Subject: Adjustable table lamp for our desk range

Hello,

We sell writing desks and side tables to hotels and homes, and we need an adjustable table lamp to go with them: 20,000 a year. Guests read and write under it, but it should also give some soft light to the room. Visible metal should have one aged-brass colour, like our desk fittings.

The foot may be 180 mm across and the shade 220 mm. In every setting the lamp must fit under a shelf 650 mm above the desk. Staff carry it about with one hand, so 2.5 kg is the limit. Pointing straight down, the light should be centred at least 130 mm from the middle of the foot.

Users set it by hand, without tools: at least 170 mm in height, to either side, and at least 80 degrees of aim up from straight down. It must hold its height under a 40 N downward pull on the arm, and the shade must not droop. Some people will hold the arm and force the shade past its limit; 50 N at the rim must not break the aiming joint. The lamp must stand on a 6 degree slope in any setting.

It is for dry rooms, 230 V, with a two-pin EN 50075 plug, and must pass EN 60598-2-4. It takes our stock E14 bulb, 45 mm across and 74 mm long, which shouldn't stick out of the shade. Guests fit their own bulbs too, so allow for 40 W. It should switch on without reaching for the shade.

Your metal-fittings works would make it. We know that it has no glass or plastics plant and no brazing bench, so please plan around that.

Regards,
Purchasing, desk range

The designer's answer:

**Keeping a wide shade up on a small foot**

The shade hangs well outside the foot, so tipping comes first. The worst setting is fully raised with the shade aimed level, which puts most of its weight furthest out.

For soft light I want a translucent shade. A metal cone would light only the page. Acrylic is lighter than glass, but I don't want it around a guest's 40 W filament bulb. I take a bought opal glass cone, 195 mm across with a 2.5 mm wall, about 275 g. With holder, bulb, cup and joint the head comes to about 0.36 kg. The stock bulb ends 2.5 mm inside the rim.

With the shade level, the head's centre of mass is about 215 mm from the foot's axis. Head and arm together pull with about 86 kg mm. Without ballast, and without the switch, cord and plug on the table, the lamp weighs about 1.04 kg, so its centre of mass would lie 86/1.04 = 83 mm out. The foot bears on a felt pad of 75 mm radius, so it would fall over on a flat desk. A grey iron disc of 154 mm, 7 mm thick, adds about 0.95 kg right at the table. The centre of mass moves in to about 43 mm, and fully raised it is some 164 mm up. The tipping angle is atan(32/164), about 11 degrees.

The disc is hidden under a stepped steel shell, 160 mm across and 56 mm high. The shell's rim clears the table by 2.5 mm, so the lamp stands on the pad alone.

**Height and swing from one clamp**

A telescopic stem is the obvious way to change height. Inside a 12 x 1.5 tube there is room for an 8 mm one, and with a 1 mm wall that has a 6 mm bore for a 5.8 mm cord. It is also too thin for the M10 x 1 thread that lamp fittings use. A larger pair would work, but the carrying point would then move with the setting. I prefer a fixed upright with a slider on it. One thumbscrew then frees both height and swing, and a ring on top of the upright gives a fixed place to lift the lamp, above the foot.

The upright is 12 x 1.5 mild steel tube. Its 9 mm bore is the core size for M10 x 1, so both ends are tapped without boring. Threaded nipples join the upright to the foot and to the ring, which suits a shop without brazing.

The slider has two balls with bores 28 mm apart, one for the upright and one for the arm. An M4 thumbscrew with an acetal tip presses the upright against the far wall of its bore. At 0.3 N m the screw gives about 0.3/(0.2 x 0.004) = 375 N. With friction of 0.15 on two faces that holds 112 N, against 40 N of pull and 5.5 N of arm and head.

The bore is 12.2 mm, for 0.2 mm of play. The overhang wedges the slider even when the screw is slack. That guards against a sudden drop, but the user has to carry the arm's weight to slide it freely. I accept that rather than add a counterbalance.

With nothing in its way the slider would go down until the cord grip met the foot, and the cord's bend would land there about 20 mm sooner. A mains cord that is kinked at every full lowering may in time bare a live wire. So a 14 x 0.8 steel tube, 145 mm long, stands round the upright on the foot collar, and the slider lands on it. The grip is then still 45 mm above the foot, which keeps the cord's bend about 25 mm clear, and 176 mm of travel is left.

**The crook**

The arm is 10 x 1.5 tube, whose 7 mm bore passes the cord. It rises 184 mm, bends through 138 degrees on a 57 mm radius and ends in a short straight. The aiming pivot then sits 147 mm from the foot's axis. With the shade plumb, the glass passes 17 mm from the arm.

For 50 N at the rim I take the longest lever to the arm's thread, 162 mm, so 8.1 N m. The thread's root section has a modulus of 39 mm³, which gives about 208 MPa against a yield of 235.

**Aiming without twisting the wires**

A ball joint could aim the shade, but it also lets the head spin and wind up the cores. The slider already swings, so a plain hinge is enough. I make it from two hollow zinc dishes, 19 mm across, rim to rim on a fibre ring. The rear one has a 7 mm post on which the front one turns, and the two cores bow past that post.

Level, the head needs 0.36 x 9.81 x 0.068 = 0.24 N m. A wing key on an M3 screw gives about 440 N. With friction of 0.2 on the ring and on the washer under the key, that holds about 1.1 N m. The washer sits on a square at the post's end, so the tilting head can't turn the key loose. The key is locked to its screw, whose head stops it one turn out, so it can't be lost.

A vane beside the post runs between two ribs in the front dish and ends the tilt at plumb and at level. The rim is 142 mm from the pivot, so 50 N makes 7.1 N m, or about 1.2 kN on a vane bearing some 6 mm from the axis. That is why the vane is 48 degrees wide and tied to the dish wall.

**Holding glass near metal**

The glass sits between the plastic shoulder of a bought E14 holder and its screwed ring, with a silicone washer squeezed by 0.15 mm. A fluted steel cup hides the neck. It clears the glass by 1.4 mm when centred, and by about 0.7 mm with all the play taken to one side.

**Making it**

At 20,000 a year, press and die-casting tools are justified. Shell and cup are drawn from DC01 sheet, so their steps and flutes must have no undercut. Finial, slider, knuckle halves and wing key are zinc die castings, each with its parting chosen so that most features come straight out of the die. Foot collar and thumbscrew are turned from free-cutting brass. The iron disc is sand cast without a core. The visible steel and zinc are brass plated and darkened to match the solid brass.

Glass, holder, shade ring, bulb, nipples, screws, cord grip, cord switch and moulded plug are bought. The switch lies on the table. Nothing is earthed, so beyond the sheath each core runs in a silicone-coated braid as its second insulation.

**Putting it together**

1. Threadlock the long nipple in the upright. Add collar, shell, spacer tube, iron disc, washer and nut, then glue on the pad. The spacer carries the clamp load, so the nut can't pull the shell's top down.
2. Push the arm through the slider and set its grub screw in the arm's dimple. Add the cord grip, the end bush, the rear knuckle and its screws, and feed the cord up.
3. Lay the cores beside the post. Add friction ring, front knuckle, washers and wing key, then bush, cup and holder. Connect the cores and tighten the grip with the head level.
4. Slip the stop tube over the upright and glue its end to the collar. Lower the slider on the upright, fit the thumbscrew and screw on the finial. Test the insulation, then fit glass, ring and bulb.

**Check against the brief**

- Foot 180 mm, shade 220 mm: met, 160 and 195.
- Under 650 mm: met. Fully raised with the shade level, its rim reaches 586 mm.
- Mass 2.5 kg: met, 2.10 kg.
- Light 130 mm out: met, 147 mm.
- Height 170 mm: met, about 176 mm, with the slider's centre from 217 to 393 mm above the table.
- Swing to either side: met, 180 degrees each way.
- Aim 80 degrees: met, 90.
- 40 N pull and no droop: met by calculation, 112 N and 1.1 N m. Both rest on assumed friction, so to be tested.
- 50 N at the rim: I expect a permanent set of about 0.1 degree at the stop and no break. To be tested.
- 6 degree slope: met by calculation, about 11 degrees at worst.
- Stock bulb hidden: met. One longer than 76.5 mm would show.
- Set by hand, switched at the table: met.
- Dry rooms, 230 V, EN 50075 plug: met. The bought plug is of that type; plug, switch and holder are rated 250 V, and dry rooms call for no seals.
- One brass colour: missed by one part, a black grub screw sunk in the slider's back. It must get the aged-brass finish too.
- EN 60598-2-4, including heat at 40 W: to be tested.

I know of two weak spots. The shell is held only at its middle, and a hard press of about 50 N on its outer step may leave the rim 0.5 mm lower. It needs thicker sheet or a support ring on the iron disc, still to be sized. The swing has no stop, so the cord can wrap round the upright. That strains a mains cord, so slider and upright must get a swing stop that works at every height before release.

design.py (build123d, millimetres) builds the pieces and their assembly, and ends with product, the parts list, where each made piece names the folder of its shop programs. Its other words: bodies: what moves as one, the first standing still; joins: how the copies of a body hold; joints: a tree, each at 0 in the pose drawn; after: joints that move first; holds_by: the pair that keeps a setting, or hand, or load; flexible: thin and springy; stops: copies that meet at the end of a range; cables: drawn only; order: each copy with the way it comes from, and how far; show: about six seconds of the product at work; comes_out: pulls right out; yearly: how many are made in a year; spec: the ratings, loads, sizes and flows of such a product; turn: leaves its place by turning.

FILE: design.py
import math

from build123d import *


# Lamp thread M10 x 1 on all tube fittings
THREAD_D, THREAD_P, THREAD_HOLE = 10, 1, 10.5
SCREW_D, SCREW_P = 4, 0.7  # M4: thumbscrew and grub screw
DRAFT = 2  # on the straight walls of the weight, the slider's core and the knuckle
LEAN = math.tan(math.radians(DRAFT))
DRILL_POINT = 0.6  # height of a 118 degree point over its radius
SCREW_CHAMFER = 0.12  # at a screw's tip, over its diameter

# Base; outlines are (radius, height, corner radius)
BASE_D, BASE_H = 160, 58.5
BASE_T, BASE_RIM_Z = 0.8, 2.5  # the rim clears the table
BASE_STEPS = [(BASE_D / 2, 22.5, 3), (73, 26, 2), (71, 31.5, 4), (58, 34, 18), (48.5, 44, 3), (45, 49.5, 7), (37, 52, 2), (33.5, BASE_H, 5)]
WEIGHT_D, WEIGHT_T, WEIGHT_HUB_D, WEIGHT_ROOM_D = 154, 7, 44, 38
PAD_D, PAD_HOLE, PAD_T = 150, 40, 2  # open under the nut
SPACER_D, SPACER_WALL, SPACER_L = 16, 2.5, 42  # backs the shell under the collar
NUT_FLATS, NUT_H = 16, 5  # ISO 8675
WEIGHT_H = BASE_H - BASE_T - SPACER_L - PAD_T
COLLAR_D, COLLAR_H, COLLAR_EDGE, COLLAR_FOOT, COLLAR_SEAT = 18, 4.5, 1.5, 1, 1.5

# Upright and finial
UPRIGHT_D, UPRIGHT_L = 12, 341
UPRIGHT_WALL, UPRIGHT_TAP, UPRIGHT_EDGE, SOCKET_TAP = 1.5, 15, 0.3, 10
UPRIGHT_Z = BASE_H + COLLAR_H - COLLAR_SEAT
UPRIGHT_TOP = UPRIGHT_Z + UPRIGHT_L
STOP_D, STOP_WALL, STOP_L = 14, 0.8, 145  # tube round the upright; the slider lands on it before the cord's bend meets the base
BASE_NIPPLE_L, BASE_NIPPLE_IN, TOP_NIPPLE_L, TOP_NIPPLE_IN, NIPPLE_BORE = 70, 11, 20, 11.5, 7.5
BEAD_D, BEAD_H, SOCKET_D, SOCKET_H = 17, 4.5, 12.5, 15.5
RING_D, RING_WIRE, RING_Z = 35, 4.5, 28
SCALLOPS, SCALLOP_D, SCALLOP_R, SCALLOP_STEP, SCALLOP_T = 4, 4.6, 13, 29, 2.4

# Slider and thumbscrew
SLIDER_Z, SLIDER_SPAN, NECK_D, NECK_BLEND = 317, 28, 13, 2
BIG_BALL_D, BIG_BALL_H, BIG_BORE = 23, 18.8, 12.2
SMALL_BALL_D, SMALL_BALL_H, SMALL_BORE = 19, 15.6, 10.2
NECK_POCKET = (11, 5, 3)  # length, width and top of the core under the neck
LEAD_IN, LEAD_IN_L = 0.2, 0.8  # both mouths of each bore flare, so that no edge scrapes a tube
GRUB_L, GRUB_TIP = 4, 0.6  # cone point
THUMB_SHANK, THUMB_CONE, THUMB_GRIP, THUMB_CROWN, THUMB_D, THUMB_RIBS = 10, 4.5, 4.5, 1, 12, 20
TIP_D, TIP_T, TIP_STEM_D, TIP_STEM_L, TIP_TIGHT = 3, 1, 1.5, 2.5, 0.08  # soft tip, pressed into the thumbscrew

# Arm, plumb and parallel to the upright
ARM_D, ARM_Z, ARM_RISE, ARM_R, ARM_BEND, ARM_REACH = 10, 213, 184, 57, 138, 17.5
ARM_WALL, ARM_THREAD = 1.5, 8
DIMPLE = 1.1  # depth of the seats of grub screw and side screw
ARM_SLOPE = 180 - ARM_BEND  # of its upper end, from plumb

# Knuckle: two hollow dishes, each with its stem in the plane of its rim; angles run about the pivot
DISH_D = 19
DISH_T, DISH_ROOM_D, DISH_DEEP, DISH_GAP = 8, 16, 5.5, 0.4
WAY_D, MOUTH_R, RIM_R = 8.5, 1, 0.3  # the stem's cast wire way; every edge that the cores pass is rounded
POST_D, POST_PLAY, SQUARE, SQUARE_R = 7, 0.2, 4.5, 0.8  # the rear half's post is the journal, and ends in a square
KEYED_D, KEYED_T = 9.5, 1.5  # a washer on that square, so that the tilting head can't turn the wing key
VANE_AT, VANE_ARC, RIB_ARC, RIB_H = 152, 48, 30, 3  # tilt stop: a vane on the post, opposite the cores, between two low ribs
STEM_D, STEM_BAND_D, STEM_BAND_H = 12, 13, 3
STEM_TOP, STEM_ROOT_D, SIDE_AT = 20, 14.5, 15
ARM_TIP = 12.5  # give or take half a turn, to bring the pivot level
SIDE_BOSS_D, SIDE_BOSS_L, SIDE_SCREW_D, SIDE_SCREW_P, SIDE_SCREW_L = 6, 9.5, 2.5, 0.45, 6
SEAT_AT, SEAT_D, NOSE_L, NOSE_BORE = 11, 14, 9.5, 7.2
PIVOT_D, PIVOT_P, PIVOT_L, PIVOT_THREAD, PIVOT_HOLE = 3, 0.5, 25, 9, 3.2  # M3
PIVOT_EASE = 0.5  # the pivot screw turns with the wing key, and its head stops the key this far out
FRICTION_T, WAVE_D, WAVE_T = 0.5, 7, 0.5
FACE_Z = FRICTION_T + DISH_T  # of the front half
POST_TOP = FACE_Z + KEYED_T - DISH_GAP
WING_L, WING_T, WING_H, WING_FOOT, WING_HUB_D, WING_HUB_H, WING_TAP, WING_TURN = 18, 3.6, 13, 2.5, 8, 11.5, 7.5, 31
HEAD_SLOPE, HEAD_SLOPES = 36, (0, 90)  # from plumb: as it stands, and its limits

# Cup, from its seat toward its mouth; the dome's rows are (radius, height, depth of the flutes)
CUP_D, CUP_LIP_D, CUP_SHOULDER, CUP_H, FLUTES = 59, 63, 13.5, 26.5, 18
CUP_DOME = [(11, -2, 0), (15, -0.5, 1.2), (19, 2.8, 2), (22.8, 7.2, 2.4), (25.4, 11.2, 2.2), (26.8, CUP_SHOULDER, 0)]
CUP_T, CUP_WELL_D, CUP_WELL_MOUTH = 0.6, 15.5, 20  # sheet, and the knuckle's seat
LOCK_D, LOCK_T = 18, 0.9  # DIN 6797 toothed washer

# E14 holder with a 28 x 2 ring thread, ring and P45 bulb
HOLDER_D, HOLDER_H, HOLDER_CAP, HOLDER_SKIRT, E14_D, E14_P = 31, 44, 18, 28, 14, 2.82
HOLDER_ENTRY, HOLDER_TERMINAL, HOLDER_CONTACT, HOLDER_MOUTH = 9, 13, 18, 8
FINGER_H, FINGER_AT, FINGER_PRESS = 7, 8.5, 0.2  # the thread is plastic; the side contact meets the bulb's cap only in its last turn
HOLDER_LOCK_D, HOLDER_LOCK_L, HOLDER_LOCK_Z, HOLDER_LOCK_SLANT = 3, 4, 5.5, 30  # lock screw, set from inside the holder's cap
SHADE_RING_D, SHADE_RING_H, FLANGE_T = 43, 8, 3  # the holder has a shoulder like the ring's flange, so the glass is clamped through solid
CUSHION_D, CUSHION_HOLE, CUSHION_T, CUSHION_SQUEEZE = 42, 28.5, 1, 0.15
BULB_D, BULB_L, BULB_CAP, BULB_CONE, BULB_NECK = 45, 74, 21, 5, 17.5

# Shade, from its flange toward its mouth
SHADE_T, SHADE_HOLE = 2.5, 29.5
SHADE_OUTLINE = [(27, 0, 3), (27, 6.2, 2), (100.5, 70.5, 6), (94, 76.5, 0)]

# Cord and its fittings: class II, so nothing is earthed and the two-pin plug has no fuse
CORD_W, CORD_T, CORD_PLAY = 5.8, 3.6, 0.2  # flat PVC cord of 2 x 0.75 mm2, with FEP cores beyond the switch
CORE_D = 2.4  # from the sheath to the holder each core of 1.6 runs in silicone-coated glass braid, its second insulation
SLEEVE_D, SLEEVE_BORE, SLEEVE_L, SLEEVE_LIP_D, SLEEVE_LIP_T = 6.9, 6, 7, 8.4, 1  # their rounded lips cover the cut ends of arm and nose
GRIP_D, GRIP_H, GRIP_SCREW_D, GRIP_SCREW_P, GRIP_SCREW_AT, GRIP_TURN = 13.5, 18, 7, 1, 12, 40
GRIP_BITE = 0.8  # the cord lies in a slot, and the screw dents its flat side
GRIP_TIP = (CORD_T - CORD_PLAY) / 2 - GRIP_BITE
SWITCH_L, SWITCH_W, SWITCH_H, SWITCH_END_H, SWITCH_ARCH, SWITCH_SEAM = 66, 22, 16.5, 13.5, 1.5, 6.5
ROCKER_L, ROCKER_W, ROCKER_Z, ROCKER_TILT = 20, 10, 14, 12
PLUG_W, PLUG_FLAT, PLUG_H, PLUG_BODY, PLUG_SLEEVE = 35.3, 26.1, 13.7, 34, 18  # EN 50075
PIN_D, PIN_L, PIN_SPAN, PIN_LEAN = 4, 19, 18.6, 1.7  # 17.5 apart at the tips

UP = (Align.CENTER, Align.CENTER, Align.MIN)


def turned(outline):
    """The solid that an outline of (radius, height, corner radius) sweeps about Z."""
    with BuildPart() as body:
        with BuildSketch(Plane.XZ) as half:
            Polygon(*[point[:2] for point in outline], align=None)
            for r, z, corner in [point for point in outline if any(point[2:])]:
                fillet(half.vertices().sort_by_distance((r, z, 0))[0], corner)
        revolve(axis=Axis.Z)
    return body.part


def sector(inner_d, outer_d, start, end, height):
    """A drafted, rounded part of a ring between two angles, standing on the floor of a dish; its sizes hold at the rim's plane."""
    with BuildPart() as body:
        with BuildSketch(Plane.XY.offset(-DISH_DEEP)):
            with BuildLine():
                inner, outer = (CenterArc((0, 0), d / 2, start, end - start) for d in (inner_d, outer_d))
                Line(inner @ 0, outer @ 0)
                Line(inner @ 1, outer @ 1)
            make_face()
            offset(amount=DISH_DEEP * LEAN, kind=Kind.INTERSECTION)
        extrude(amount=height, dir=(0, 0, 1), taper=DRAFT)
        fillet(body.edges().filter_by(lambda edge: edge.center().Z > 0.1 - DISH_DEEP), 0.5)
    return body.part


def tapped(d, pitch, depth):
    """A blind tapped hole along +Z: the thread, 1.5 pitches of core hole and the drill's point."""
    core, bottom = (d - pitch) / 2, depth + 1.5 * pitch
    return turned([(0, 0), (d / 2, 0), (d / 2, depth), (core, depth), (core, bottom), (0, bottom + DRILL_POINT * core)])


def make_ring(outer_d, inner_d, height):
    with BuildPart() as ring:
        with BuildSketch():
            Circle(outer_d / 2)
            Circle(inner_d / 2, mode=Mode.SUBTRACT)
        extrude(amount=height)
    return ring.part


def base_form():
    return turned([(0, BASE_RIM_Z), (BASE_D / 2, BASE_RIM_Z), *BASE_STEPS, (0, BASE_H)])


def make_base_shell(hole=True):
    with BuildPart() as shell:
        add(base_form())
        offset(amount=-BASE_T, openings=shell.faces().sort_by(Axis.Z)[0])
        if hole:
            Hole(THREAD_HOLE / 2)
    return shell.part


def make_weight(hole=True):
    """A plate, raised in the middle over a recess for the nut."""
    with BuildPart() as weight:
        add(turned([(0, WEIGHT_T), ((WEIGHT_ROOM_D - WEIGHT_T) / 2, WEIGHT_T, 3), (WEIGHT_ROOM_D / 2, 0, 1.5), (WEIGHT_D / 2 - WEIGHT_T * LEAN, 0, 1.5), (WEIGHT_D / 2, WEIGHT_T),
                    (WEIGHT_HUB_D / 2, WEIGHT_T, 3), ((WEIGHT_HUB_D - WEIGHT_H + WEIGHT_T) / 2, WEIGHT_H, 4), (0, WEIGHT_H)]))
        if hole:
            Hole(THREAD_HOLE / 2)
    return weight.part


def make_spacer():
    return make_ring(SPACER_D, SPACER_D - 2 * SPACER_WALL, SPACER_L)


def make_pad():
    return make_ring(PAD_D, PAD_HOLE, PAD_T)


def make_foot_collar():
    with BuildPart() as collar:
        Cylinder(COLLAR_D / 2, COLLAR_H, align=UP)
        fillet(collar.edges().sort_by(Axis.Z)[-1], COLLAR_EDGE)
        fillet(collar.edges().sort_by(Axis.Z)[0], COLLAR_FOOT)
        with Locations((0, 0, COLLAR_H)):
            CounterBoreHole(THREAD_HOLE / 2, BIG_BORE / 2, COLLAR_SEAT)
    return collar.part


def make_upright():
    with BuildPart() as upright:
        Cylinder(UPRIGHT_D / 2, UPRIGHT_L, align=UP)
        chamfer(upright.edges().filter_by(GeomType.CIRCLE), UPRIGHT_EDGE)
        Hole(UPRIGHT_D / 2 - UPRIGHT_WALL)
        with Locations((0, 0, 0), (0, 0, UPRIGHT_L - UPRIGHT_TAP)):
            Cylinder(THREAD_D / 2, UPRIGHT_TAP, align=UP, mode=Mode.SUBTRACT)
    return upright.part


def make_stop_tube():
    return make_ring(STOP_D, STOP_D - 2 * STOP_WALL, STOP_L)


def make_finial(machined=True):
    with BuildPart() as finial:
        add(turned([(0, 0), (BEAD_D / 2, 0, 1.8), (BEAD_D / 2, BEAD_H, 1.8), (SOCKET_D / 2, BEAD_H, 0.4), (SOCKET_D / 2, SOCKET_H, 0.5), (0, SOCKET_H + 0.3)]))
        with Locations(Location((0, 0, RING_Z), (90, 0, 0))):
            Torus((RING_D - RING_WIRE) / 2, RING_WIRE / 2, rotation=(0, 0, -90))
        with BuildSketch(Plane.XZ.shift_origin((0, 0, RING_Z))) as web:  # scalloped web under the top of the ring
            Circle(RING_D / 2 - 1.5)
            Circle(SCALLOP_R + 0.6, mode=Mode.SUBTRACT)
            with PolarLocations(SCALLOP_R, SCALLOPS, 90 - SCALLOP_STEP * (SCALLOPS - 1) / 2, SCALLOP_STEP * SCALLOPS):
                Circle(SCALLOP_D / 2)
            fillet(web.vertices().filter_by(lambda corner: corner.Y > 1), 0.9)
        extrude(amount=SCALLOP_T / 2, both=True)
        if machined:
            add(tapped(THREAD_D, THREAD_P, SOCKET_TAP), mode=Mode.SUBTRACT)
    return finial.part


def neck_pocket():
    length, width, top = NECK_POCKET
    with BuildPart() as pocket:
        with BuildSketch(Plane.XY.offset(top)):
            with Locations((-(SLIDER_SPAN + (BIG_BORE - SMALL_BORE) / 2) / 2, 0)):
                RectangleRounded(length, width, 1.8)
        extrude(amount=-BIG_BALL_D, taper=-DRAFT)
        fillet(pocket.edges().group_by(Axis.Z)[-1], 1)
    return pocket.part


def slider_bore(d, h, waist):
    """A bore with a lead-in at each mouth; as cast it narrows to its waist."""
    half = [(d / 2 + LEAD_IN, h / 2), (d / 2, h / 2 - LEAD_IN_L)]
    if waist:
        half += [(d / 2 - waist / 2, h / 2 - LEAD_IN_L * (1 + waist / 2 / LEAD_IN)), (d / 2 - waist, 0)]
    return turned([(0, h / 2), *half, *[(r, -z) for r, z in half[::-1] if z], (0, -h / 2)])


def make_slider(waist=0):
    balls = ((0, BIG_BALL_D, BIG_BALL_H, BIG_BORE), (-SLIDER_SPAN, SMALL_BALL_D, SMALL_BALL_H, SMALL_BORE))
    with BuildPart() as slider:
        with BuildSketch() as outline:
            with Locations((-SLIDER_SPAN / 2, 0)):
                Rectangle(SLIDER_SPAN, NECK_D)
            for x, d, _, _ in balls:
                with Locations((x, 0)):
                    Circle(d / 2)
            fillet(outline.vertices().filter_by(lambda corner: corner.Y > 1), NECK_BLEND)
            split(bisect_by=Plane.XZ, keep=Keep.BOTTOM)
        revolve(axis=Axis.X)
        for x, d, h, bore in balls:
            with Locations((x, 0, h / 2), (x, 0, -h / 2 - d)):
                Cylinder(d / 2, d, align=UP, mode=Mode.SUBTRACT)
            with Locations((x, 0, 0)):
                add(slider_bore(bore, h, waist), mode=Mode.SUBTRACT)
        add(neck_pocket(), mode=Mode.SUBTRACT)
        if not waist:
            with Locations(Plane.YZ, Plane((-SLIDER_SPAN, 0, 0), z_dir=(0, 1, 0))):  # thumbscrew, and the grub screw behind
                Cylinder(SCREW_D / 2, BIG_BALL_D, align=UP, mode=Mode.SUBTRACT)
    return slider.part


def make_thumbscrew():
    r, grip, hole = THUMB_D / 2, THUMB_SHANK + THUMB_CONE, TIP_STEM_L + 0.5
    with BuildPart() as screw:
        add(turned([(0, hole + DRILL_POINT * TIP_STEM_D / 2), (TIP_STEM_D / 2, hole), (TIP_STEM_D / 2, 0), (SCREW_D / 2 - 0.5, 0), (SCREW_D / 2, 0.5), (SCREW_D / 2, THUMB_SHANK), (r, grip),
                    (r, grip + THUMB_GRIP), (r - 2, grip + THUMB_GRIP + THUMB_CROWN), (0, grip + THUMB_GRIP + THUMB_CROWN)]))
        with BuildSketch(Plane.XY.offset(THUMB_SHANK)):  # straight knurl
            with PolarLocations(r + 0.3, THUMB_RIBS):
                RegularPolygon(0.7, 4)
        extrude(amount=THUMB_D, mode=Mode.SUBTRACT)
    return screw.part


def make_soft_tip():
    r, end = (TIP_STEM_D + TIP_TIGHT) / 2, TIP_T + TIP_STEM_L
    return turned([(0, 0), (TIP_D / 2, 0), (TIP_D / 2, TIP_T), (r, TIP_T), (r, end - 0.2), (r - 0.2, end), (0, end)])


def arm_path():
    with BuildLine(Plane.XZ) as path:
        rise = Line((0, 0), (0, ARM_RISE))
        crook = JernArc(rise @ 1, rise % 1, ARM_R, ARM_BEND)
        PolarLine(crook @ 1, ARM_REACH, 90 + ARM_BEND)
    return path.wire()


def arm_seats():
    """Where grub screw and side screw bear, each as a plane on the tube that looks into it."""
    along = arm_path() % 1
    inward = along.rotate(Axis.Y, 90)
    return (Plane((0, ARM_D / 2, SLIDER_Z - ARM_Z), z_dir=(0, -1, 0)),
            Plane(arm_path() @ 1 - along * (SIDE_AT - ARM_TIP) - inward * ARM_D / 2, z_dir=inward))


def seated(tip):
    """How far from the arm's axis a screw's tip of this diameter rests in its dimple."""
    return ARM_D / 2 - DIMPLE + DRILL_POINT * tip / 2


def make_arm():
    seats = arm_seats()
    with BuildPart() as arm:
        with BuildSketch():
            Circle(ARM_D / 2)
            Circle(ARM_D / 2 - ARM_WALL, mode=Mode.SUBTRACT)
        sweep(path=arm_path())
        with Locations(*seats):
            Cone(DIMPLE / DRILL_POINT, 0, DIMPLE, align=UP, mode=Mode.SUBTRACT)
    return arm.part


def wire_way(d, top, end=5):
    """The tapered core of a stem along +Y, d across at its top."""
    return Rot(-90, 0, 0) * turned([(0, end), (d / 2 - (top - end) * LEAN / 2, end), (d / 2, top), (0, top)])


def knuckle_half(stem, way):
    """A hollow dish below the XY plane, with the stem and its wire way along +Y."""
    with BuildPart() as neck:
        add(stem)
        with BuildSketch():  # room for the other half
            Circle(DISH_D / 2 + DISH_GAP)
        extrude(amount=STEM_D, taper=-DRAFT, mode=Mode.SUBTRACT)
        Cylinder(DISH_ROOM_D / 2 + MOUTH_R, 2 * DISH_T, mode=Mode.SUBTRACT)
        add(way, mode=Mode.SUBTRACT)
    with BuildPart() as half:
        add(turned([(0, -DISH_DEEP), (DISH_ROOM_D / 2 - DISH_DEEP * LEAN, -DISH_DEEP, 0.4), (DISH_ROOM_D / 2, 0), (DISH_D / 2, 0), (DISH_D / 2 - DISH_T * LEAN, -DISH_T, 1.2), (0, -DISH_T)]))
        add(way, mode=Mode.SUBTRACT)
        fillet(half.edges(Select.LAST).filter_by(lambda edge: edge.center().Z < -0.1 and math.hypot(edge.center().X, edge.center().Y) < DISH_ROOM_D / 2), MOUTH_R)
        rim = half.faces().filter_by(Plane.XY).sort_by(Axis.Z)[-1]
        fillet(rim.edges().sort_by_distance((0, 0, 0))[0], RIM_R)
        add(neck.part)
    return half.part


def make_arm_knuckle(machined=True):
    """The rear half: pivot along Z, socket for the arm along +Y."""
    band, vane = STEM_TOP - STEM_BAND_H, (VANE_AT - VANE_ARC / 2, VANE_AT + VANE_ARC / 2)
    with BuildPart() as stem:
        add(turned([(0, 5), (STEM_ROOT_D / 2, 5), (STEM_D / 2, ARM_TIP), (STEM_D / 2, band), (STEM_BAND_D / 2, band, 0.4), (STEM_BAND_D / 2, STEM_TOP, 0.4), (0, STEM_TOP)]), rotation=(-90, 0, 0))
        with Locations(Location((0, SIDE_AT, 0), (0, 90, 0))):
            Cylinder(SIDE_BOSS_D / 2, SIDE_BOSS_L, align=UP)
    with BuildPart() as knuckle:
        add(knuckle_half(stem.part, wire_way(WAY_D, STEM_TOP)))
        shoulder = FACE_Z - DISH_GAP
        root = POST_D / 2 + (shoulder + DISH_DEEP) * LEAN / 2
        add(turned([(0, -DISH_DEEP), (root + 1, -DISH_DEEP), (root, 1 - DISH_DEEP, 1), (POST_D / 2, shoulder), (0, shoulder)]))
        with BuildSketch(Plane.XY.offset(shoulder)):
            RectangleRounded(SQUARE, SQUARE, SQUARE_R)
        extrude(amount=POST_TOP - shoulder)
        add(sector(PIVOT_HOLE + 1, DISH_ROOM_D - 2 * DISH_GAP, *vane, 2 * DISH_DEEP))
        add(sector(PIVOT_HOLE + 2, DISH_ROOM_D + 1.6, *vane, DISH_DEEP - DISH_GAP))  # ties the vane to the wall
        if machined:
            Hole(PIVOT_D / 2)
            with Locations((0, 0, PIVOT_THREAD - DISH_T)):
                Cylinder(PIVOT_HOLE / 2, POST_TOP, align=UP, mode=Mode.SUBTRACT)
            with Locations(Location((0, STEM_TOP, 0), (90, 0, 0))):
                add(tapped(THREAD_D, THREAD_P, ARM_THREAD), mode=Mode.SUBTRACT)
            with Locations(Location((0, SIDE_AT, 0), (0, 90, 0))):
                Cylinder(SIDE_SCREW_D / 2, SIDE_BOSS_L, align=UP, mode=Mode.SUBTRACT)
    return knuckle.part

def make_head_knuckle(stock=0):
    """The front half, built face down like the rear one: pivot along Z, threaded nose for the holder along +Y."""
    r, tip = THREAD_D / 2 + stock, SEAT_AT + NOSE_L
    nose = turned([(0, 7), (STEM_D / 2 - 0.5, 7), (SEAT_D / 2, SEAT_AT - 1), (SEAT_D / 2, SEAT_AT + stock / 2), (r, SEAT_AT + stock), (r, tip - 0.5), (r - 0.5, tip), (0, tip)])
    with BuildPart() as knuckle:
        add(knuckle_half(Rot(-90, 0, 0) * nose, wire_way(NOSE_BORE, tip)))
        for slope, side in zip(HEAD_SLOPES, (1, -1)):  # stop ribs
            flank = ARM_SLOPE - slope - VANE_AT + side * VANE_ARC / 2
            add(sector(POST_D + 2 * POST_PLAY + 2 * DISH_GAP, DISH_ROOM_D + 1.6, *sorted((flank, flank + side * RIB_ARC)), RIB_H))
        if not stock:
            Hole((POST_D + POST_PLAY) / 2)
    return knuckle.part


def make_keyed_washer():
    with BuildPart() as washer:
        with BuildSketch():
            Circle(KEYED_D / 2)
            RectangleRounded(SQUARE + POST_PLAY, SQUARE + POST_PLAY, SQUARE_R, mode=Mode.SUBTRACT)
        extrude(amount=KEYED_T)
    return washer.part

def make_wing_key(machined=True):
    with BuildPart() as key:
        with BuildSketch(Plane.XZ):
            with Locations((0, WING_FOOT)):
                RectangleRounded(WING_L, WING_H - WING_FOOT, 4.5, align=(Align.CENTER, Align.MIN))
        extrude(amount=WING_T / 2, both=True)
        fillet(key.edges().filter_by(Plane.XZ).filter_by(lambda edge: abs(edge.center().Y) > 1), 0.8)
        add(turned([(0, 0), (WING_HUB_D / 2, 0), (WING_HUB_D / 2, WING_HUB_H, 3.5), (0, WING_HUB_H)]))
        if machined:
            add(tapped(PIVOT_D, PIVOT_P, WING_TAP), mode=Mode.SUBTRACT)
    return key.part


def fluted_dome(inset):
    """The dome's outside, or its inside, which lies inset away square to it."""
    rows = [[Vector(r - flute * (0, 0.5, 1, 0.5)[k % 4], 0, z).rotate(Axis.Z, k * 90 / FLUTES) for k in range(4 * FLUTES)] for r, z, flute in CUP_DOME]
    if inset:
        skin = fluted_dome(0).faces().filter_by(GeomType.BSPLINE)[0]
        rows = [[point + (Vector(0, 0, 1) - skin.normal_at(point)) * inset / (1 - skin.normal_at(point).Z) for point in row] for row in rows]
    return Solid.make_loft([Wire([Edge.make_spline(row, periodic=True, parameters=list(range(len(row) + 1)))]) for row in rows])


def cup_form(inset):
    """All that lies within the cup's outer face (inset 0) or its inner face (inset CUP_T)."""
    shift, lip, crown = 0.4 * inset, CUP_H - CUP_T + inset, CUP_DOME[0][1]
    with BuildPart() as form:
        add(fluted_dome(inset))
        add(turned([(0, CUP_SHOULDER + inset), (CUP_D / 2 - inset, CUP_SHOULDER + inset, 1.8 - inset), (CUP_D / 2 - inset, lip, 1.2 + inset), (CUP_D / 2 + 8, lip), (CUP_D / 2 + 8, CUP_H + 5), (0, CUP_H + 5)]))
        add(turned([(0, inset), (CUP_WELL_D / 2 + shift, inset, 1.2 + inset), (CUP_WELL_MOUTH / 2 + shift, crown + inset), (0, crown + inset)]), mode=Mode.SUBTRACT)
    return form.part


def make_cup():
    with BuildPart() as cup:
        add(cup_form(0))
        add(cup_form(CUP_T), mode=Mode.SUBTRACT)
        Cylinder(CUP_LIP_D / 2, 4 * CUP_H, mode=Mode.INTERSECT)
        Hole(THREAD_HOLE / 2)
    return cup.part


def make_cushion():
    return make_ring(CUSHION_D, CUSHION_HOLE, CUSHION_T)


# Bought parts


def make_shade():
    with BuildPart() as shade:
        add(turned([(0, 0), *SHADE_OUTLINE, (0, SHADE_OUTLINE[-1][1])]))
        offset(amount=-SHADE_T, openings=shade.faces().sort_by(Axis.Z)[-1])
        Hole(SHADE_HOLE / 2)
    return shade.part


def make_holder_body():
    mouth, chamber, floor = HOLDER_H - HOLDER_MOUTH, HOLDER_CONTACT + FINGER_H + 1, HOLDER_CONTACT - 1.5
    with BuildPart() as body:
        add(turned([(THREAD_D / 2, 0), (8, 0), (8, 3), (HOLDER_D / 2, 7, 6), (HOLDER_D / 2, HOLDER_CAP), (HOLDER_SKIRT / 2, HOLDER_CAP), (HOLDER_SKIRT / 2, HOLDER_H),
                    (11, HOLDER_H), (11, mouth), (E14_D / 2, mouth), (E14_D / 2, chamber), (10, chamber), (10, floor), (0, floor), (0, HOLDER_TERMINAL + 1.5), (10, HOLDER_TERMINAL + 1.5),
                    (10, HOLDER_ENTRY), (THREAD_D / 2, HOLDER_ENTRY)]))
        with Locations((0, 0, HOLDER_CAP - FLANGE_T)):
            add(make_ring(SHADE_RING_D, HOLDER_SKIRT, FLANGE_T))
        with Locations(HOLDER_LOCK):
            Cylinder(HOLDER_LOCK_D / 2, HOLDER_LOCK_L + 2, align=UP, mode=Mode.SUBTRACT)
        add([make_centre_contact(), make_side_contact()], mode=Mode.SUBTRACT)
    return body.part


def make_centre_contact():
    floor = HOLDER_CONTACT - 1.5
    return turned([(0, HOLDER_TERMINAL), (1.2, HOLDER_TERMINAL), (1.2, floor), (3.5, floor), (3.5, HOLDER_CONTACT), (0, HOLDER_CONTACT)])


def make_side_contact():
    """A spring finger that rises from its terminal and presses on the foot of the bulb's cap."""
    top, nose = HOLDER_CONTACT + FINGER_H, E14_D / 2 - FINGER_PRESS
    side = [(FINGER_AT, HOLDER_TERMINAL), (FINGER_AT, HOLDER_CONTACT), (nose, top - 1), (nose + 0.6, top)]
    with BuildPart() as contact:
        with BuildSketch(Plane.XZ):
            Polygon(*side, *[(x + 0.4, z) for x, z in side[::-1]], align=None)
        extrude(amount=1.5, both=True)
    return contact.part


def make_shade_ring():
    with BuildPart() as ring:
        add(turned([(0, 0), (SHADE_RING_D / 2, 0), (SHADE_RING_D / 2, FLANGE_T, 1), (HOLDER_SKIRT / 2 + 2.5, FLANGE_T), (HOLDER_SKIRT / 2 + 2.5, SHADE_RING_H), (0, SHADE_RING_H)]))
        with PolarLocations(HOLDER_SKIRT / 2 + 2.5, 16):  # finger ribs
            Cylinder(0.9, SHADE_RING_H, align=UP)
        Hole(HOLDER_SKIRT / 2)
    return ring.part


def make_bulb():
    r = E14_D / 2
    with BuildPart() as bulb:
        with BuildSketch(Plane.XZ):
            with BuildLine():
                globe = CenterArc((0, BULB_L - BULB_D / 2), BULB_D / 2, -35, 125)
                Polyline(globe @ 1, (0, 0), (2, 0), (r, BULB_CONE), (r, BULB_CAP), (BULB_NECK / 2, BULB_CAP))
                TangentArc(globe @ 0, (BULB_NECK / 2, BULB_CAP), tangent=-(globe % 0))
            make_face()
        revolve(axis=Axis.Z)
    return bulb.part


def make_sleeve():
    return turned([(SLEEVE_BORE / 2, -SLEEVE_LIP_T, 0.8), (SLEEVE_LIP_D / 2, -SLEEVE_LIP_T), (SLEEVE_LIP_D / 2, 0), (SLEEVE_D / 2, 0), (SLEEVE_D / 2, SLEEVE_L), (SLEEVE_BORE / 2, SLEEVE_L, 0.3)])


def make_grip_body():
    with BuildPart() as body:
        add(turned([(THREAD_D / 2, 0), (GRIP_D / 2, 0, 0.4), (GRIP_D / 2, GRIP_H, 0.6), (0, GRIP_H), (0, ARM_THREAD), (THREAD_D / 2, ARM_THREAD)]))
        with BuildSketch():
            SlotOverall(CORD_W + CORD_PLAY, CORD_T + CORD_PLAY, rotation=90)
        extrude(amount=GRIP_H, mode=Mode.SUBTRACT)
        fillet(body.edges(Select.LAST).group_by(Axis.Z)[-1], 1.5)
        with Locations(Location((0, 0, GRIP_SCREW_AT), (0, 90, 0))):
            Cylinder(GRIP_SCREW_D / 2, GRIP_D, align=UP, mode=Mode.SUBTRACT)
    return body.part


def make_grip_screw():
    with BuildPart() as screw:
        with BuildSketch(Plane.YZ.offset(GRIP_D / 2)):
            with Locations((0, GRIP_SCREW_AT)):
                Circle(GRIP_SCREW_D / 2)
        extrude(amount=GRIP_TIP - GRIP_D / 2)
        with Locations((GRIP_D / 2, 0, GRIP_SCREW_AT)):
            Box(3, GRIP_SCREW_D - 2, 1.2, rotation=(45, 0, 0), mode=Mode.SUBTRACT)
    return screw.part


def make_switch_shell(keep):
    end = SWITCH_L / 2
    with BuildPart() as shell:
        with BuildSketch(Plane.XZ):
            with BuildLine():
                sole = ThreePointArc((-end, -0.3), (0, SWITCH_ARCH), (end, -0.3))
                back = ThreePointArc((-end, SWITCH_END_H), (0, SWITCH_H), (end, SWITCH_END_H))
                Line(sole @ 0, back @ 0)
                Line(sole @ 1, back @ 1)
            make_face()
        extrude(amount=SWITCH_W / 2, both=True)
        fillet(shell.edges(), 3.5)
        with BuildSketch(Plane.YZ.offset(end), Plane.YZ.offset(-end)):  # cord entries
            with Locations((0, SWITCH_SEAM)):
                SlotOverall(CORD_W + CORD_PLAY, CORD_T + CORD_PLAY)
        extrude(amount=9, both=True, mode=Mode.SUBTRACT)
        with Locations((0, 0, SWITCH_SEAM + 1)):
            Box(ROCKER_L + 0.5, ROCKER_W + 0.4, SWITCH_H, align=UP, mode=Mode.SUBTRACT)
        with Locations((0, 0, ROCKER_Z)):
            Cylinder(1.05, ROCKER_W + 2.4, rotation=(90, 0, 0), mode=Mode.SUBTRACT)
        split(bisect_by=Plane.XY.offset(SWITCH_SEAM), keep=keep)
    return shell.part


def make_switch_rocker():
    r = ROCKER_L / 2
    with BuildPart() as rocker:
        with BuildSketch(Plane.XZ):
            Circle(r)
            Polygon((-r, -2), (r, -2), (r, 5.5), (0, 4.2), (-r, 5.5), align=None, mode=Mode.INTERSECT)
        extrude(amount=ROCKER_W / 2, both=True)
        fillet(rocker.edges(), 0.6)
        Cylinder(1, ROCKER_W + 2, rotation=(90, 0, 0))
    return rocker.part


def make_plug():
    with BuildPart() as plug:
        for z, w, flat, h in ((0, PLUG_W, PLUG_FLAT, PLUG_H), (19, PLUG_W, PLUG_FLAT, PLUG_H), (PLUG_BODY, 17, 11, 10)):
            with BuildSketch(Plane.XY.offset(z)) as outline:
                Polygon((-w / 2, 0), (-flat / 2, -h / 2), (flat / 2, -h / 2), (w / 2, 0), (flat / 2, h / 2), (-flat / 2, h / 2), align=None)
                fillet(outline.vertices(), 0.5)
        loft(ruled=True)
        with Locations((0, 0, PLUG_BODY)):
            Cone(4.5, 3.2, PLUG_SLEEVE, align=UP)
        with Locations(*[Location((side * PIN_SPAN / 2, 0, 0), (0, side * PIN_LEAN, 0)) for side in (-1, 1)]):
            add(turned([(0, 1), (PIN_D / 2, 1), (PIN_D / 2, -PIN_L, 1.4), (0, -PIN_L)]))
    return plug.part


def make_screw(d, length, head_d=0, head_h=0, key=0, tip=0):
    """ISO 7380, or ISO 4027 with a cone point tip across, with a hexagon socket; ISO 7045 with a cross recess."""
    end, point = (tip, DRILL_POINT * (d - tip) / 2) if tip else (d - 2 * SCREW_CHAMFER * d, SCREW_CHAMFER * d)
    with BuildPart() as screw:
        add(turned([(0, -length), (end / 2, -length), (d / 2, point - length), (d / 2, 0), (0, 0)]))
        if head_h:
            add(turned([(0, 0), (head_d / 2, 0), (head_d / 2, head_h, head_h * (0.85 if key else 0.55)), (0, head_h)]))
        with BuildSketch(Plane.XY.offset(head_h)):
            if key:
                RegularPolygon(key / 2, 6, major_radius=False)
            else:
                Rectangle(d, 0.6)
                Rectangle(0.6, d)
        extrude(amount=-1.4, mode=Mode.SUBTRACT)
    return screw.part


def make_nipple(length):
    with BuildPart() as nipple:
        Cylinder(THREAD_D / 2, length, align=UP)
        chamfer(nipple.edges().filter_by(GeomType.CIRCLE), 0.5)
        Hole(NIPPLE_BORE / 2)
    return nipple.part


def make_nut():
    with BuildPart() as nut:
        with BuildSketch():
            RegularPolygon(NUT_FLATS / 2, 6, major_radius=False)
            Circle(THREAD_D / 2, mode=Mode.SUBTRACT)
        extrude(amount=NUT_H)
    return nut.part


# Where the pieces stand
ARM = Pos(-SLIDER_SPAN, 0, ARM_Z)
PIVOT = (ARM * arm_path()) @ 1 + arm_path() % 1 * ARM_TIP
KNUCKLE = Pos(PIVOT) * Rot(90, 0, 0) * Rot(0, 0, -ARM_SLOPE)
HEAD = Pos(PIVOT) * Rot(90, 0, 0) * Pos(0, 0, FRICTION_T) * Rot(0, 0, -HEAD_SLOPE)
KEY = KNUCKLE * Pos(0, 0, FACE_Z + KEYED_T + WAVE_T)
CUP = HEAD * Rot(90, 0, 0) * Pos(0, 0, SEAT_AT)
HOLDER = CUP * Pos(0, 0, CUP_T + LOCK_T)
HOLDER_LOCK = Pos(-THREAD_D / 2, 0, HOLDER_LOCK_Z) * Rot(0, -HOLDER_LOCK_SLANT, 0) * Pos(-HOLDER_LOCK_D / 2, 0, -SCREW_CHAMFER * HOLDER_LOCK_D)
SHADE = HOLDER * Pos(0, 0, HOLDER_CAP)
BULB = HOLDER * Pos(0, 0, HOLDER_CONTACT)
THUMB = Pos(UPRIGHT_D / 2, 0, SLIDER_Z) * Rot(0, 90, 0)
GRIP = ARM * Pos(0, 0, ARM_THREAD) * Rot(180, 0, GRIP_TURN)
SWITCH = Pos(165.5, 48, 0) * Rot(0, 0, -14)
PLUG = Pos(248, -250, PLUG_H / 2) * Rot(-90, 0, 0)
WASHER_Z = PAD_T + WEIGHT_T - LOCK_T

if __name__ == "__main__":
    lock_washer = make_ring(LOCK_D, THREAD_HOLE, LOCK_T)
    sleeve = make_sleeve()
    assembly = Compound(children=[
        Pos(0, 0, 0) * make_base_shell(),  # Base shell-1
        Pos(0, 0, PAD_T) * make_weight(),  # Weight-1
        Pos(0, 0, PAD_T + WEIGHT_H) * make_spacer(),  # Spacer-1
        Pos(0, 0, 0) * make_pad(),  # Pad-1
        Pos(0, 0, BASE_H) * make_foot_collar(),  # Foot collar-1
        Pos(0, 0, UPRIGHT_Z) * make_upright(),  # Upright-1
        Pos(0, 0, BASE_H + COLLAR_H) * make_stop_tube(),  # Stop tube-1
        Pos(0, 0, UPRIGHT_Z + BASE_NIPPLE_IN - BASE_NIPPLE_L) * make_nipple(BASE_NIPPLE_L),  # Base nipple-1
        Pos(0, 0, WASHER_Z) * lock_washer,  # Lock washer-1
        Pos(0, 0, WASHER_Z - NUT_H) * make_nut(),  # Base nut-1
        Pos(0, 0, UPRIGHT_TOP - TOP_NIPPLE_IN) * make_nipple(TOP_NIPPLE_L),  # Top nipple-1
        Pos(0, 0, UPRIGHT_TOP) * make_finial(),  # Finial-1
        Pos(0, 0, SLIDER_Z) * make_slider(),  # Slider-1
        THUMB * Pos(0, 0, TIP_T) * make_thumbscrew(),  # Thumbscrew-1
        THUMB * make_soft_tip(),  # Soft tip-1
        Pos(-SLIDER_SPAN, seated(GRUB_TIP) + GRUB_L, SLIDER_Z) * Rot(-90, 0, 0) * make_screw(SCREW_D, GRUB_L, key=2, tip=GRUB_TIP),  # Grub screw-1
        ARM * make_arm(),  # Arm-1
        GRIP * make_grip_body(),  # Cord grip-1
        GRIP * make_grip_screw(),  # Cord grip screw-1
        KNUCKLE * Pos(0, ARM_TIP, 0) * Rot(-90, 0, 0) * sleeve,  # Sleeve-1
        CUP * Pos(0, 0, NOSE_L) * Rot(180, 0, 0) * sleeve,  # Sleeve-2
        KNUCKLE * make_arm_knuckle(),  # Arm knuckle-1
        KNUCKLE * Pos(seated(SIDE_SCREW_D * (1 - 2 * SCREW_CHAMFER)) + SIDE_SCREW_L, SIDE_AT, 0) * Rot(0, 90, 0) * make_screw(SIDE_SCREW_D, SIDE_SCREW_L, 5, 2.1),  # Side screw-1
        KNUCKLE * Pos(0, 0, -DISH_T - PIVOT_EASE) * Rot(180, 0, 0) * make_screw(PIVOT_D, PIVOT_L, 5.7, 1.65, 2),  # Pivot screw-1
        KNUCKLE * make_ring(DISH_D, DISH_ROOM_D, FRICTION_T),  # Friction washer-1
        HEAD * Rot(180, 0, 0) * make_head_knuckle(),  # Head knuckle-1
        KNUCKLE * Pos(0, 0, FACE_Z) * make_keyed_washer(),  # Keyed washer-1
        KEY * Pos(0, 0, -WAVE_T) * make_ring(WAVE_D, PIVOT_HOLE, WAVE_T),  # Wave washer-1
        KEY * Rot(0, 0, ARM_SLOPE + WING_TURN) * make_wing_key(),  # Wing key-1
        CUP * make_cup(),  # Cup-1
        CUP * Pos(0, 0, CUP_T) * lock_washer,  # Lock washer-2
        HOLDER * make_holder_body(),  # Lamp holder-1
        HOLDER * make_centre_contact(),  # Centre contact-1
        HOLDER * make_side_contact(),  # Side contact-1
        HOLDER * HOLDER_LOCK * Pos(0, 0, HOLDER_LOCK_L) * make_screw(HOLDER_LOCK_D, HOLDER_LOCK_L, key=1.5),  # Holder lock screw-1
        SHADE * make_shade(),  # Shade-1
        SHADE * Pos(0, 0, SHADE_T) * make_cushion(),  # Cushion-1
        SHADE * Pos(0, 0, SHADE_T + CUSHION_T - CUSHION_SQUEEZE) * make_shade_ring(),  # Shade ring-1
        BULB * make_bulb(),  # Bulb-1
        SWITCH * make_switch_shell(Keep.BOTTOM),  # Switch base-1
        SWITCH * make_switch_shell(Keep.TOP),  # Switch cover-1
        SWITCH * Pos(0, 0, ROCKER_Z) * Rot(0, ROCKER_TILT, 0) * make_switch_rocker(),  # Switch rocker-1
        PLUG * make_plug(),  # Plug-1
    ])


def at(place, *point):
    return list((place * Pos(*point)).position)


def way(place, *direction):
    return list(((place * Pos(*direction)).position - place.position).normalized())


def via(body, place, point, direction):
    return [body, at(place, *point), way(place, *direction)]


def thread(male, start, end, d=THREAD_D, pitch=THREAD_P):
    return {"male": male, "d": d, "pitch": pitch, "from": list(start), "to": list(end)}


def made(folder, material, finish, *threads):
    return {"folder": folder, "material": material, "finish": finish, "threads": list(threads)}


def bought(name, material, finish, grams, *threads):
    return {"bought": name, "material": material, "finish": finish, "grams": grams, "threads": list(threads)}


def put(direction, travel, *copies):
    return {"put": list(copies), "from": direction, "travel": travel}


def core(side, terminal):
    """One core in its braid, from the end of the cord's sheath in a slack bow past the knuckle's post to its terminal."""
    aside, bow, rise = side * CORE_D / 2, 5.9 + 0.7 * side, -1.1 * side
    return [via("arm", KNUCKLE, (aside, STEM_TOP + 6, 0), (0, -1, 0)), via("arm", KNUCKLE, (aside, ARM_TIP - SLEEVE_LIP_T, -CORE_D / 2), (0, -1, -0.15)),
            via("arm", KNUCKLE, (aside + 0.6, 7.5, -1.8), (0.7, -1, 0)), via("arm", KNUCKLE, (bow, 0, FRICTION_T / 2 + rise), (0, -1, 0.35)),
            via("head", HEAD, (aside + 0.3, -7.5, 1.7), (-0.7, -1, 0)), via("head", HEAD, (aside, -SEAT_AT, 1.3), (0, -1, -0.1)),
            via("head", HOLDER, (aside, 0, HOLDER_ENTRY - 1), (0, 0, 1)), via("head", HOLDER, (terminal, 0, HOLDER_TERMINAL), (0, 0, 1))]


BRASS, GOLD, CORD = "antique brass", "#b07c48 plastic", "#7d6038 plastic"
HOLDER_NAME = "lamp holder E14 with short cap, shoulder and lock screw, M10x1 entry, 250 V, 2 A"
GRIP_NAME = "female cord grip M10 x 1, nylon, 13.5 x 18, thread 8 mm, nylon screw M7, for flat cord 2 x 0.75 mm2"
SWITCH_NAME = "in-line cord switch, arched, 2 A 250 V, two-pole, flat cord"
AXIS, BELOW, ABOVE, FRONT, BEHIND = way(CUP, 0, 0, 1), [0, 0, -1], [0, 0, 1], [0, -1, 0], [0, 1, 0]
LIFT = [BASE_H + COLLAR_H + STOP_L + BIG_BALL_H / 2 - SLIDER_Z, UPRIGHT_TOP - SLIDER_Z - BIG_BALL_H / 2]
SWING = 180  # each way; there is no stop, only the cord wrapping the upright
TILT = [slope - HEAD_SLOPE for slope in HEAD_SLOPES]
EASE = 360 * PIVOT_EASE / PIVOT_P
CROOK = ARM * arm_path()

GRIP_SCREW = [(d / 2, 0, GRIP_SCREW_AT) for d in (GRIP_D, CORD_T + CORD_PLAY)]
HOLDER_PARTS = ["Lamp holder-1", "Centre contact-1", "Side contact-1", "Holder lock screw-1"]

product = {
    "name": "Height-adjustable table lamp",
    "yearly": 20000,
    "pieces": {
        "Base shell": made("base_shell", "steel DC01", BRASS),
        "Weight": made("weight", "cast iron", "black paint"),
        "Spacer": made("spacer", "mild steel S235", "zinc steel"),
        "Pad": made("pad", "felt", "black felt"),
        "Foot collar": made("foot_collar", "brass C360", BRASS),
        "Stop tube": made("stop_tube", "mild steel S235", BRASS),
        "Upright": made("upright", "mild steel S235", BRASS, *[thread(False, (0, 0, z), (0, 0, z + UPRIGHT_TAP)) for z in (0, UPRIGHT_L - UPRIGHT_TAP)]),
        "Finial": made("finial", "zinc", BRASS),
        "Slider": made("slider", "zinc", BRASS, thread(False, (BIG_BORE / 2, 0, 0), (BIG_BALL_D / 2, 0, 0), SCREW_D, SCREW_P)),
        "Thumbscrew": made("thumbscrew", "brass C360", BRASS, thread(True, (0, 0, 0), (0, 0, THUMB_SHANK - 2), SCREW_D, SCREW_P)),
        "Soft tip": made("soft_tip", "acetal (POM)", "white plastic"),
        "Arm": made("arm", "mild steel S235", BRASS, thread(True, arm_path() @ 1, arm_path() @ 1 - arm_path() % 1 * ARM_THREAD)),
        "Arm knuckle": made("arm_knuckle", "zinc", BRASS, thread(False, (0, STEM_TOP, 0), (0, STEM_TOP - ARM_THREAD, 0)),
                            thread(False, (0, 0, -DISH_T), (0, 0, PIVOT_THREAD - DISH_T), PIVOT_D, PIVOT_P)),
        "Head knuckle": made("head_knuckle", "zinc", BRASS),
        "Keyed washer": made("keyed_washer", "steel DC01", BRASS),
        "Wing key": made("wing_key", "zinc", BRASS),
        "Cup": made("cup", "steel DC01", BRASS),
        "Cushion": made("cushion", "silicone", "white rubber"),
        "Shade": bought("blown opal glass shade, cone 195 x 76, hole 29.5", "glass", "opal white", 275),

        "Base nipple": bought("threaded lamp tube M10x1 x 70, zinc plated steel", "zinc steel", "zinc steel", 13.4, thread(True, (0, 0, 0), (0, 0, BASE_NIPPLE_L))),
        "Top nipple": bought("threaded lamp tube M10x1 x 20, zinc plated steel", "zinc steel", "zinc steel", 3.9, thread(True, (0, 0, 0), (0, 0, TOP_NIPPLE_L))),
        "Base nut": bought("thin hexagon nut ISO 8675 M10x1", "zinc steel", "zinc steel", 5.5, thread(False, (0, 0, 0), (0, 0, NUT_H))),
        "Lock washer": bought("toothed lock washer DIN 6797 J, 10.5 x 18 x 0.9", "spring steel", "zinc steel", 1),
        "Grub screw": bought("set screw with cone point ISO 4027 M4x4", "steel, 45H", "blackened steel", 0.2, thread(True, (0, 0, 0), (0, 0, 1 - GRUB_L), SCREW_D, SCREW_P)),
        "Side screw": {"bought": "ISO7045 M2.5x6", "finish": BRASS},
        "Pivot screw": {"bought": "ISO7380 M3x25", "finish": BRASS},
        "Wave washer": {"bought": "DIN137 M3", "finish": BRASS},
        "Friction washer": bought("fibre washer 16 x 19 x 0.5", "vulcanised fibre", "black plastic", 0.1),
        "Sleeve": bought("insulating end bush with a rounded lip for a 7 mm bore, nylon, 6 x 8.4 x 8", "nylon", "white plastic", 0.1),
        "Lamp holder": bought(HOLDER_NAME, "pbt, glass-filled", "white plastic", 17, thread(False, (0, 0, 0), (0, 0, HOLDER_ENTRY)), thread(True, (0, 0, HOLDER_H), (0, 0, HOLDER_CAP), HOLDER_SKIRT, 2),
                              thread(False, (0, 0, HOLDER_H - HOLDER_MOUTH), (0, 0, HOLDER_CONTACT + FINGER_H + 1), E14_D, E14_P),
                              thread(False, at(HOLDER_LOCK, 0, 0, HOLDER_LOCK_L), at(HOLDER_LOCK, 0, 0, 1), HOLDER_LOCK_D, 0.5)),
        "Centre contact": bought(HOLDER_NAME, "brass", "brass", 0.6),
        "Side contact": {**bought(HOLDER_NAME, "phosphor bronze", "brass", 0.13), "flexible": True},
        "Holder lock screw": bought(HOLDER_NAME, "zinc steel", "zinc steel", 0.2, thread(True, (0, 0, 0), (0, 0, -HOLDER_LOCK_L), HOLDER_LOCK_D, 0.5)),
        "Shade ring": bought("shade ring E14, 43 x 8, M28x2", "pbt, glass-filled", "white plastic", 5, thread(False, (0, 0, 0), (0, 0, SHADE_RING_H), HOLDER_SKIRT, 2)),
        "Bulb": bought("LED golf-ball bulb P45 E14, 45 x 74, 4.9 W, 470 lm, 230 V", "pc", "opal white", 20, thread(True, (0, 0, BULB_CONE), (0, 0, BULB_CAP - 3), E14_D, E14_P)),
        "Cord grip": bought(GRIP_NAME, "nylon", "#a8833c plastic", 1.8, thread(False, (0, 0, 0), (0, 0, ARM_THREAD)), thread(False, *GRIP_SCREW, GRIP_SCREW_D, GRIP_SCREW_P)),
        "Cord grip screw": bought(GRIP_NAME, "nylon", "#4a3a22 plastic", 0.2, thread(True, *GRIP_SCREW, GRIP_SCREW_D, GRIP_SCREW_P)),
        "Switch base": bought(SWITCH_NAME, "pc", GOLD, 7),
        "Switch cover": bought(SWITCH_NAME, "pc", GOLD, 5),
        "Switch rocker": bought(SWITCH_NAME, "pc", GOLD, 1.5),
        "Plug": bought("moulded two-pin mains plug EN 50075, 2.5 A 250 V, class II, on 2 m of H03VVH2-F 2 x 0.75 mm2", "pvc", GOLD, 85),
    },
    "bodies": {
        "stand": ["Base shell-1"],  # it also takes switch and plug, which only lie on the table on their cord
        "arm": ["Slider-1", "Grub screw-1", "Arm-1", "Cord grip-1", "Cord grip screw-1", "Arm knuckle-1", "Side screw-1", "Friction washer-1", "Keyed washer-1", "Wave washer-1", "Sleeve-1"],
        "thumbscrew": ["Thumbscrew-1", "Soft tip-1"],
        "wing key": ["Wing key-1", "Pivot screw-1"],
        "head": ["Head knuckle-1", "Sleeve-2", "Cup-1", "Lock washer-2", *HOLDER_PARTS, "Shade-1", "Cushion-1", "Shade ring-1", "Bulb-1"],
        "rocker": ["Switch rocker-1"],
    },
    "joins": [
        ["Pad-1", "Weight-1", "glue"], ["Stop tube-1", "Foot collar-1", "glue"], ["Sleeve-1", "Arm-1", "glue"], ["Sleeve-2", "Head knuckle-1", "glue"], ["Soft tip-1", "Thumbscrew-1", "press"],
        # the rest are screwed, and their glue is threadlocker
        ["Base nipple-1", "Upright-1", "glue"], ["Top nipple-1", "Upright-1", "glue"], ["Top nipple-1", "Finial-1", "glue"],
        ["Pivot screw-1", "Wing key-1", "glue"], ["Grub screw-1", "Slider-1", "glue"], ["Arm knuckle-1", "Arm-1", "glue"],
        ["Side screw-1", "Arm knuckle-1", "glue"], ["Lamp holder-1", "Head knuckle-1", "glue"],
    ],
    "joints": [
        {"name": "height", "type": "turn-slide", "on": "stand", "moves": "arm", "at": [0, 0, SLIDER_Z], "axis": ABOVE, "range": {"slide": LIFT, "turn": [-SWING, SWING]},
         "after": {"thumbscrew": 180}, "holds_by": ["Soft tip-1", "Upright-1"]},
        {"name": "thumbscrew", "type": "screw", "on": "arm", "moves": "thumbscrew", "at": [0, 0, SLIDER_Z], "axis": [1, 0, 0], "pitch": SCREW_P, "range": [0, 8 * 360], "comes_out": True},
        {"name": "tilt", "type": "hinge", "on": "arm", "moves": "head", "at": list(PIVOT), "axis": BEHIND, "range": TILT, "holds_by": ["Friction washer-1", "Head knuckle-1"]},
        {"name": "wing key", "type": "screw", "on": "arm", "moves": "wing key", "at": list(PIVOT), "axis": FRONT, "pitch": PIVOT_P, "range": [0, EASE]},
        {"name": "switch", "type": "hinge", "on": "stand", "moves": "rocker", "at": at(SWITCH, 0, 0, ROCKER_Z), "axis": way(SWITCH, 0, -1, 0), "range": [0, 2 * ROCKER_TILT]},
    ],
    "stops": [
        {"joint": "height.slide", "at": LIFT[0], "between": ["Slider-1", "Stop tube-1"]},  # the cord's bend would land on the base some 25 lower
        {"joint": "height.slide", "at": LIFT[1], "between": ["Slider-1", "Finial-1"]},
        *[{"joint": "tilt", "at": end, "between": ["Head knuckle-1", "Arm knuckle-1"]} for end in TILT],
        {"joint": "wing key", "at": EASE, "between": ["Pivot screw-1", "Arm knuckle-1"]},
    ],
    "cables": [  # the loop under the grip draws switch and plug along the table as the arm rises
        {"d": CORD_T, "finish": CORD, "through": [via("stand", PLUG, (0, 0, PLUG_BODY + PLUG_SLEEVE), (0, 0, 1)), ["stand", [234, -15, CORD_T / 2], [-0.3, 1, 0]],
                                                  via("stand", SWITCH, (SWITCH_L / 2, 0, SWITCH_SEAM), (-1, 0, 0))]},
        {"d": CORD_T, "finish": CORD, "through": [via("stand", SWITCH, (-SWITCH_L / 2, 0, SWITCH_SEAM), (-1, 0, 0)), ["stand", [34, 45, 48.5], [-1, -0.35, 0.7]],
                                                  ["arm", at(ARM, 7, 3, -40), [-0.05, -0.1, 1]], via("arm", GRIP, (0, 0, GRIP_H), (0, 0, -1)),
                                                  *[["arm", list(CROOK @ (k / 12)), list(CROOK % (k / 12))] for k in range(12)],
                                                  via("arm", KNUCKLE, (0, STEM_TOP + 6, 0), (0, -1, 0))]},
        {"d": CORE_D, "finish": "brown silicone rubber", "through": core(-1, 0)},
        {"d": CORE_D, "finish": "blue silicone rubber", "through": core(1, FINGER_AT)},
    ],
    "order": [
        {"put": ["Upright-1"]},
        *[put(BELOW, 80, copy) for copy in ("Base nipple-1", "Foot collar-1", "Base shell-1", "Spacer-1", "Weight-1", "Lock washer-1", "Base nut-1", "Pad-1")],
        {"group": "arm", "steps": [
            {"put": ["Arm-1"]}, put(BELOW, 120, "Slider-1"), put(BEHIND, 10, "Grub screw-1"), put(BELOW, 15, "Cord grip-1", "Cord grip screw-1"),
            *[put(way(KNUCKLE, 0, -1, 0), 15, copy) for copy in ("Sleeve-1", "Arm knuckle-1")], put(way(KNUCKLE, 1, 0, 0), 10, "Side screw-1"), put(BEHIND, 25, "Pivot screw-1"),
            # here the cord, with switch and plug on it, is fed up the arm; its cores are laid beside the post and the front half slides down them
            *[put(FRONT, 30, copy) for copy in ("Friction washer-1", "Head knuckle-1", "Keyed washer-1", "Wave washer-1", "Wing key-1")],
            # the holder's cap is screwed on and locked first, and its wired body clipped in; the grip is tightened with the head level and the cord just taut
            put(AXIS, 20, "Sleeve-2"), put(AXIS, 20, "Cup-1"), put(AXIS, 35, "Lock washer-2"), put(AXIS, 35, *HOLDER_PARTS)]},
        {"group": "thumbscrew", "steps": [{"put": ["Thumbscrew-1"]}, put([-1, 0, 0], 5, "Soft tip-1")]},
        put(ABOVE, UPRIGHT_L, "Stop tube-1"), put(ABOVE, 220, "@arm"), put([1, 0, 0], 15, "@thumbscrew"), put(ABOVE, 20, "Top nipple-1"), put(ABOVE, 20, "Finial-1"),
        put(AXIS, 32, "Shade-1"), put(AXIS, 85, "Cushion-1"), put(AXIS, 85, "Shade ring-1"), put(AXIS, 85, "Bulb-1"),
        put(ABOVE, 30, "Switch base-1", "Switch cover-1", "Switch rocker-1"), put(ABOVE, 30, "Plug-1"),
    ],
    "show": [
        {"move": {"switch": 2 * ROCKER_TILT}, "seconds": 0.4}, {"light": True, "seconds": 0.5},
        {"move": {"thumbscrew": 180}, "seconds": 0.5}, {"move": {"height.slide": 70}, "seconds": 1}, {"move": {"height.slide": -60, "height.turn": 25}, "seconds": 1.3},
        {"move": {"thumbscrew": 0, "wing key": 180}, "seconds": 0.5}, {"move": {"tilt": 40}, "seconds": 0.8}, {"move": {"tilt": -25}, "seconds": 1}, {"move": {"wing key": 0}, "seconds": 0.4},
    ],
    # 40 W is the most that the holder takes; the bulb fitted draws 4.9 W
    "spec": {"volts": 230, "watts": 40, "ip": 20, "grams": 2100, "size": [None, None, 457], "loads": [{"joint": "tilt", "newtons": 50}]},
}
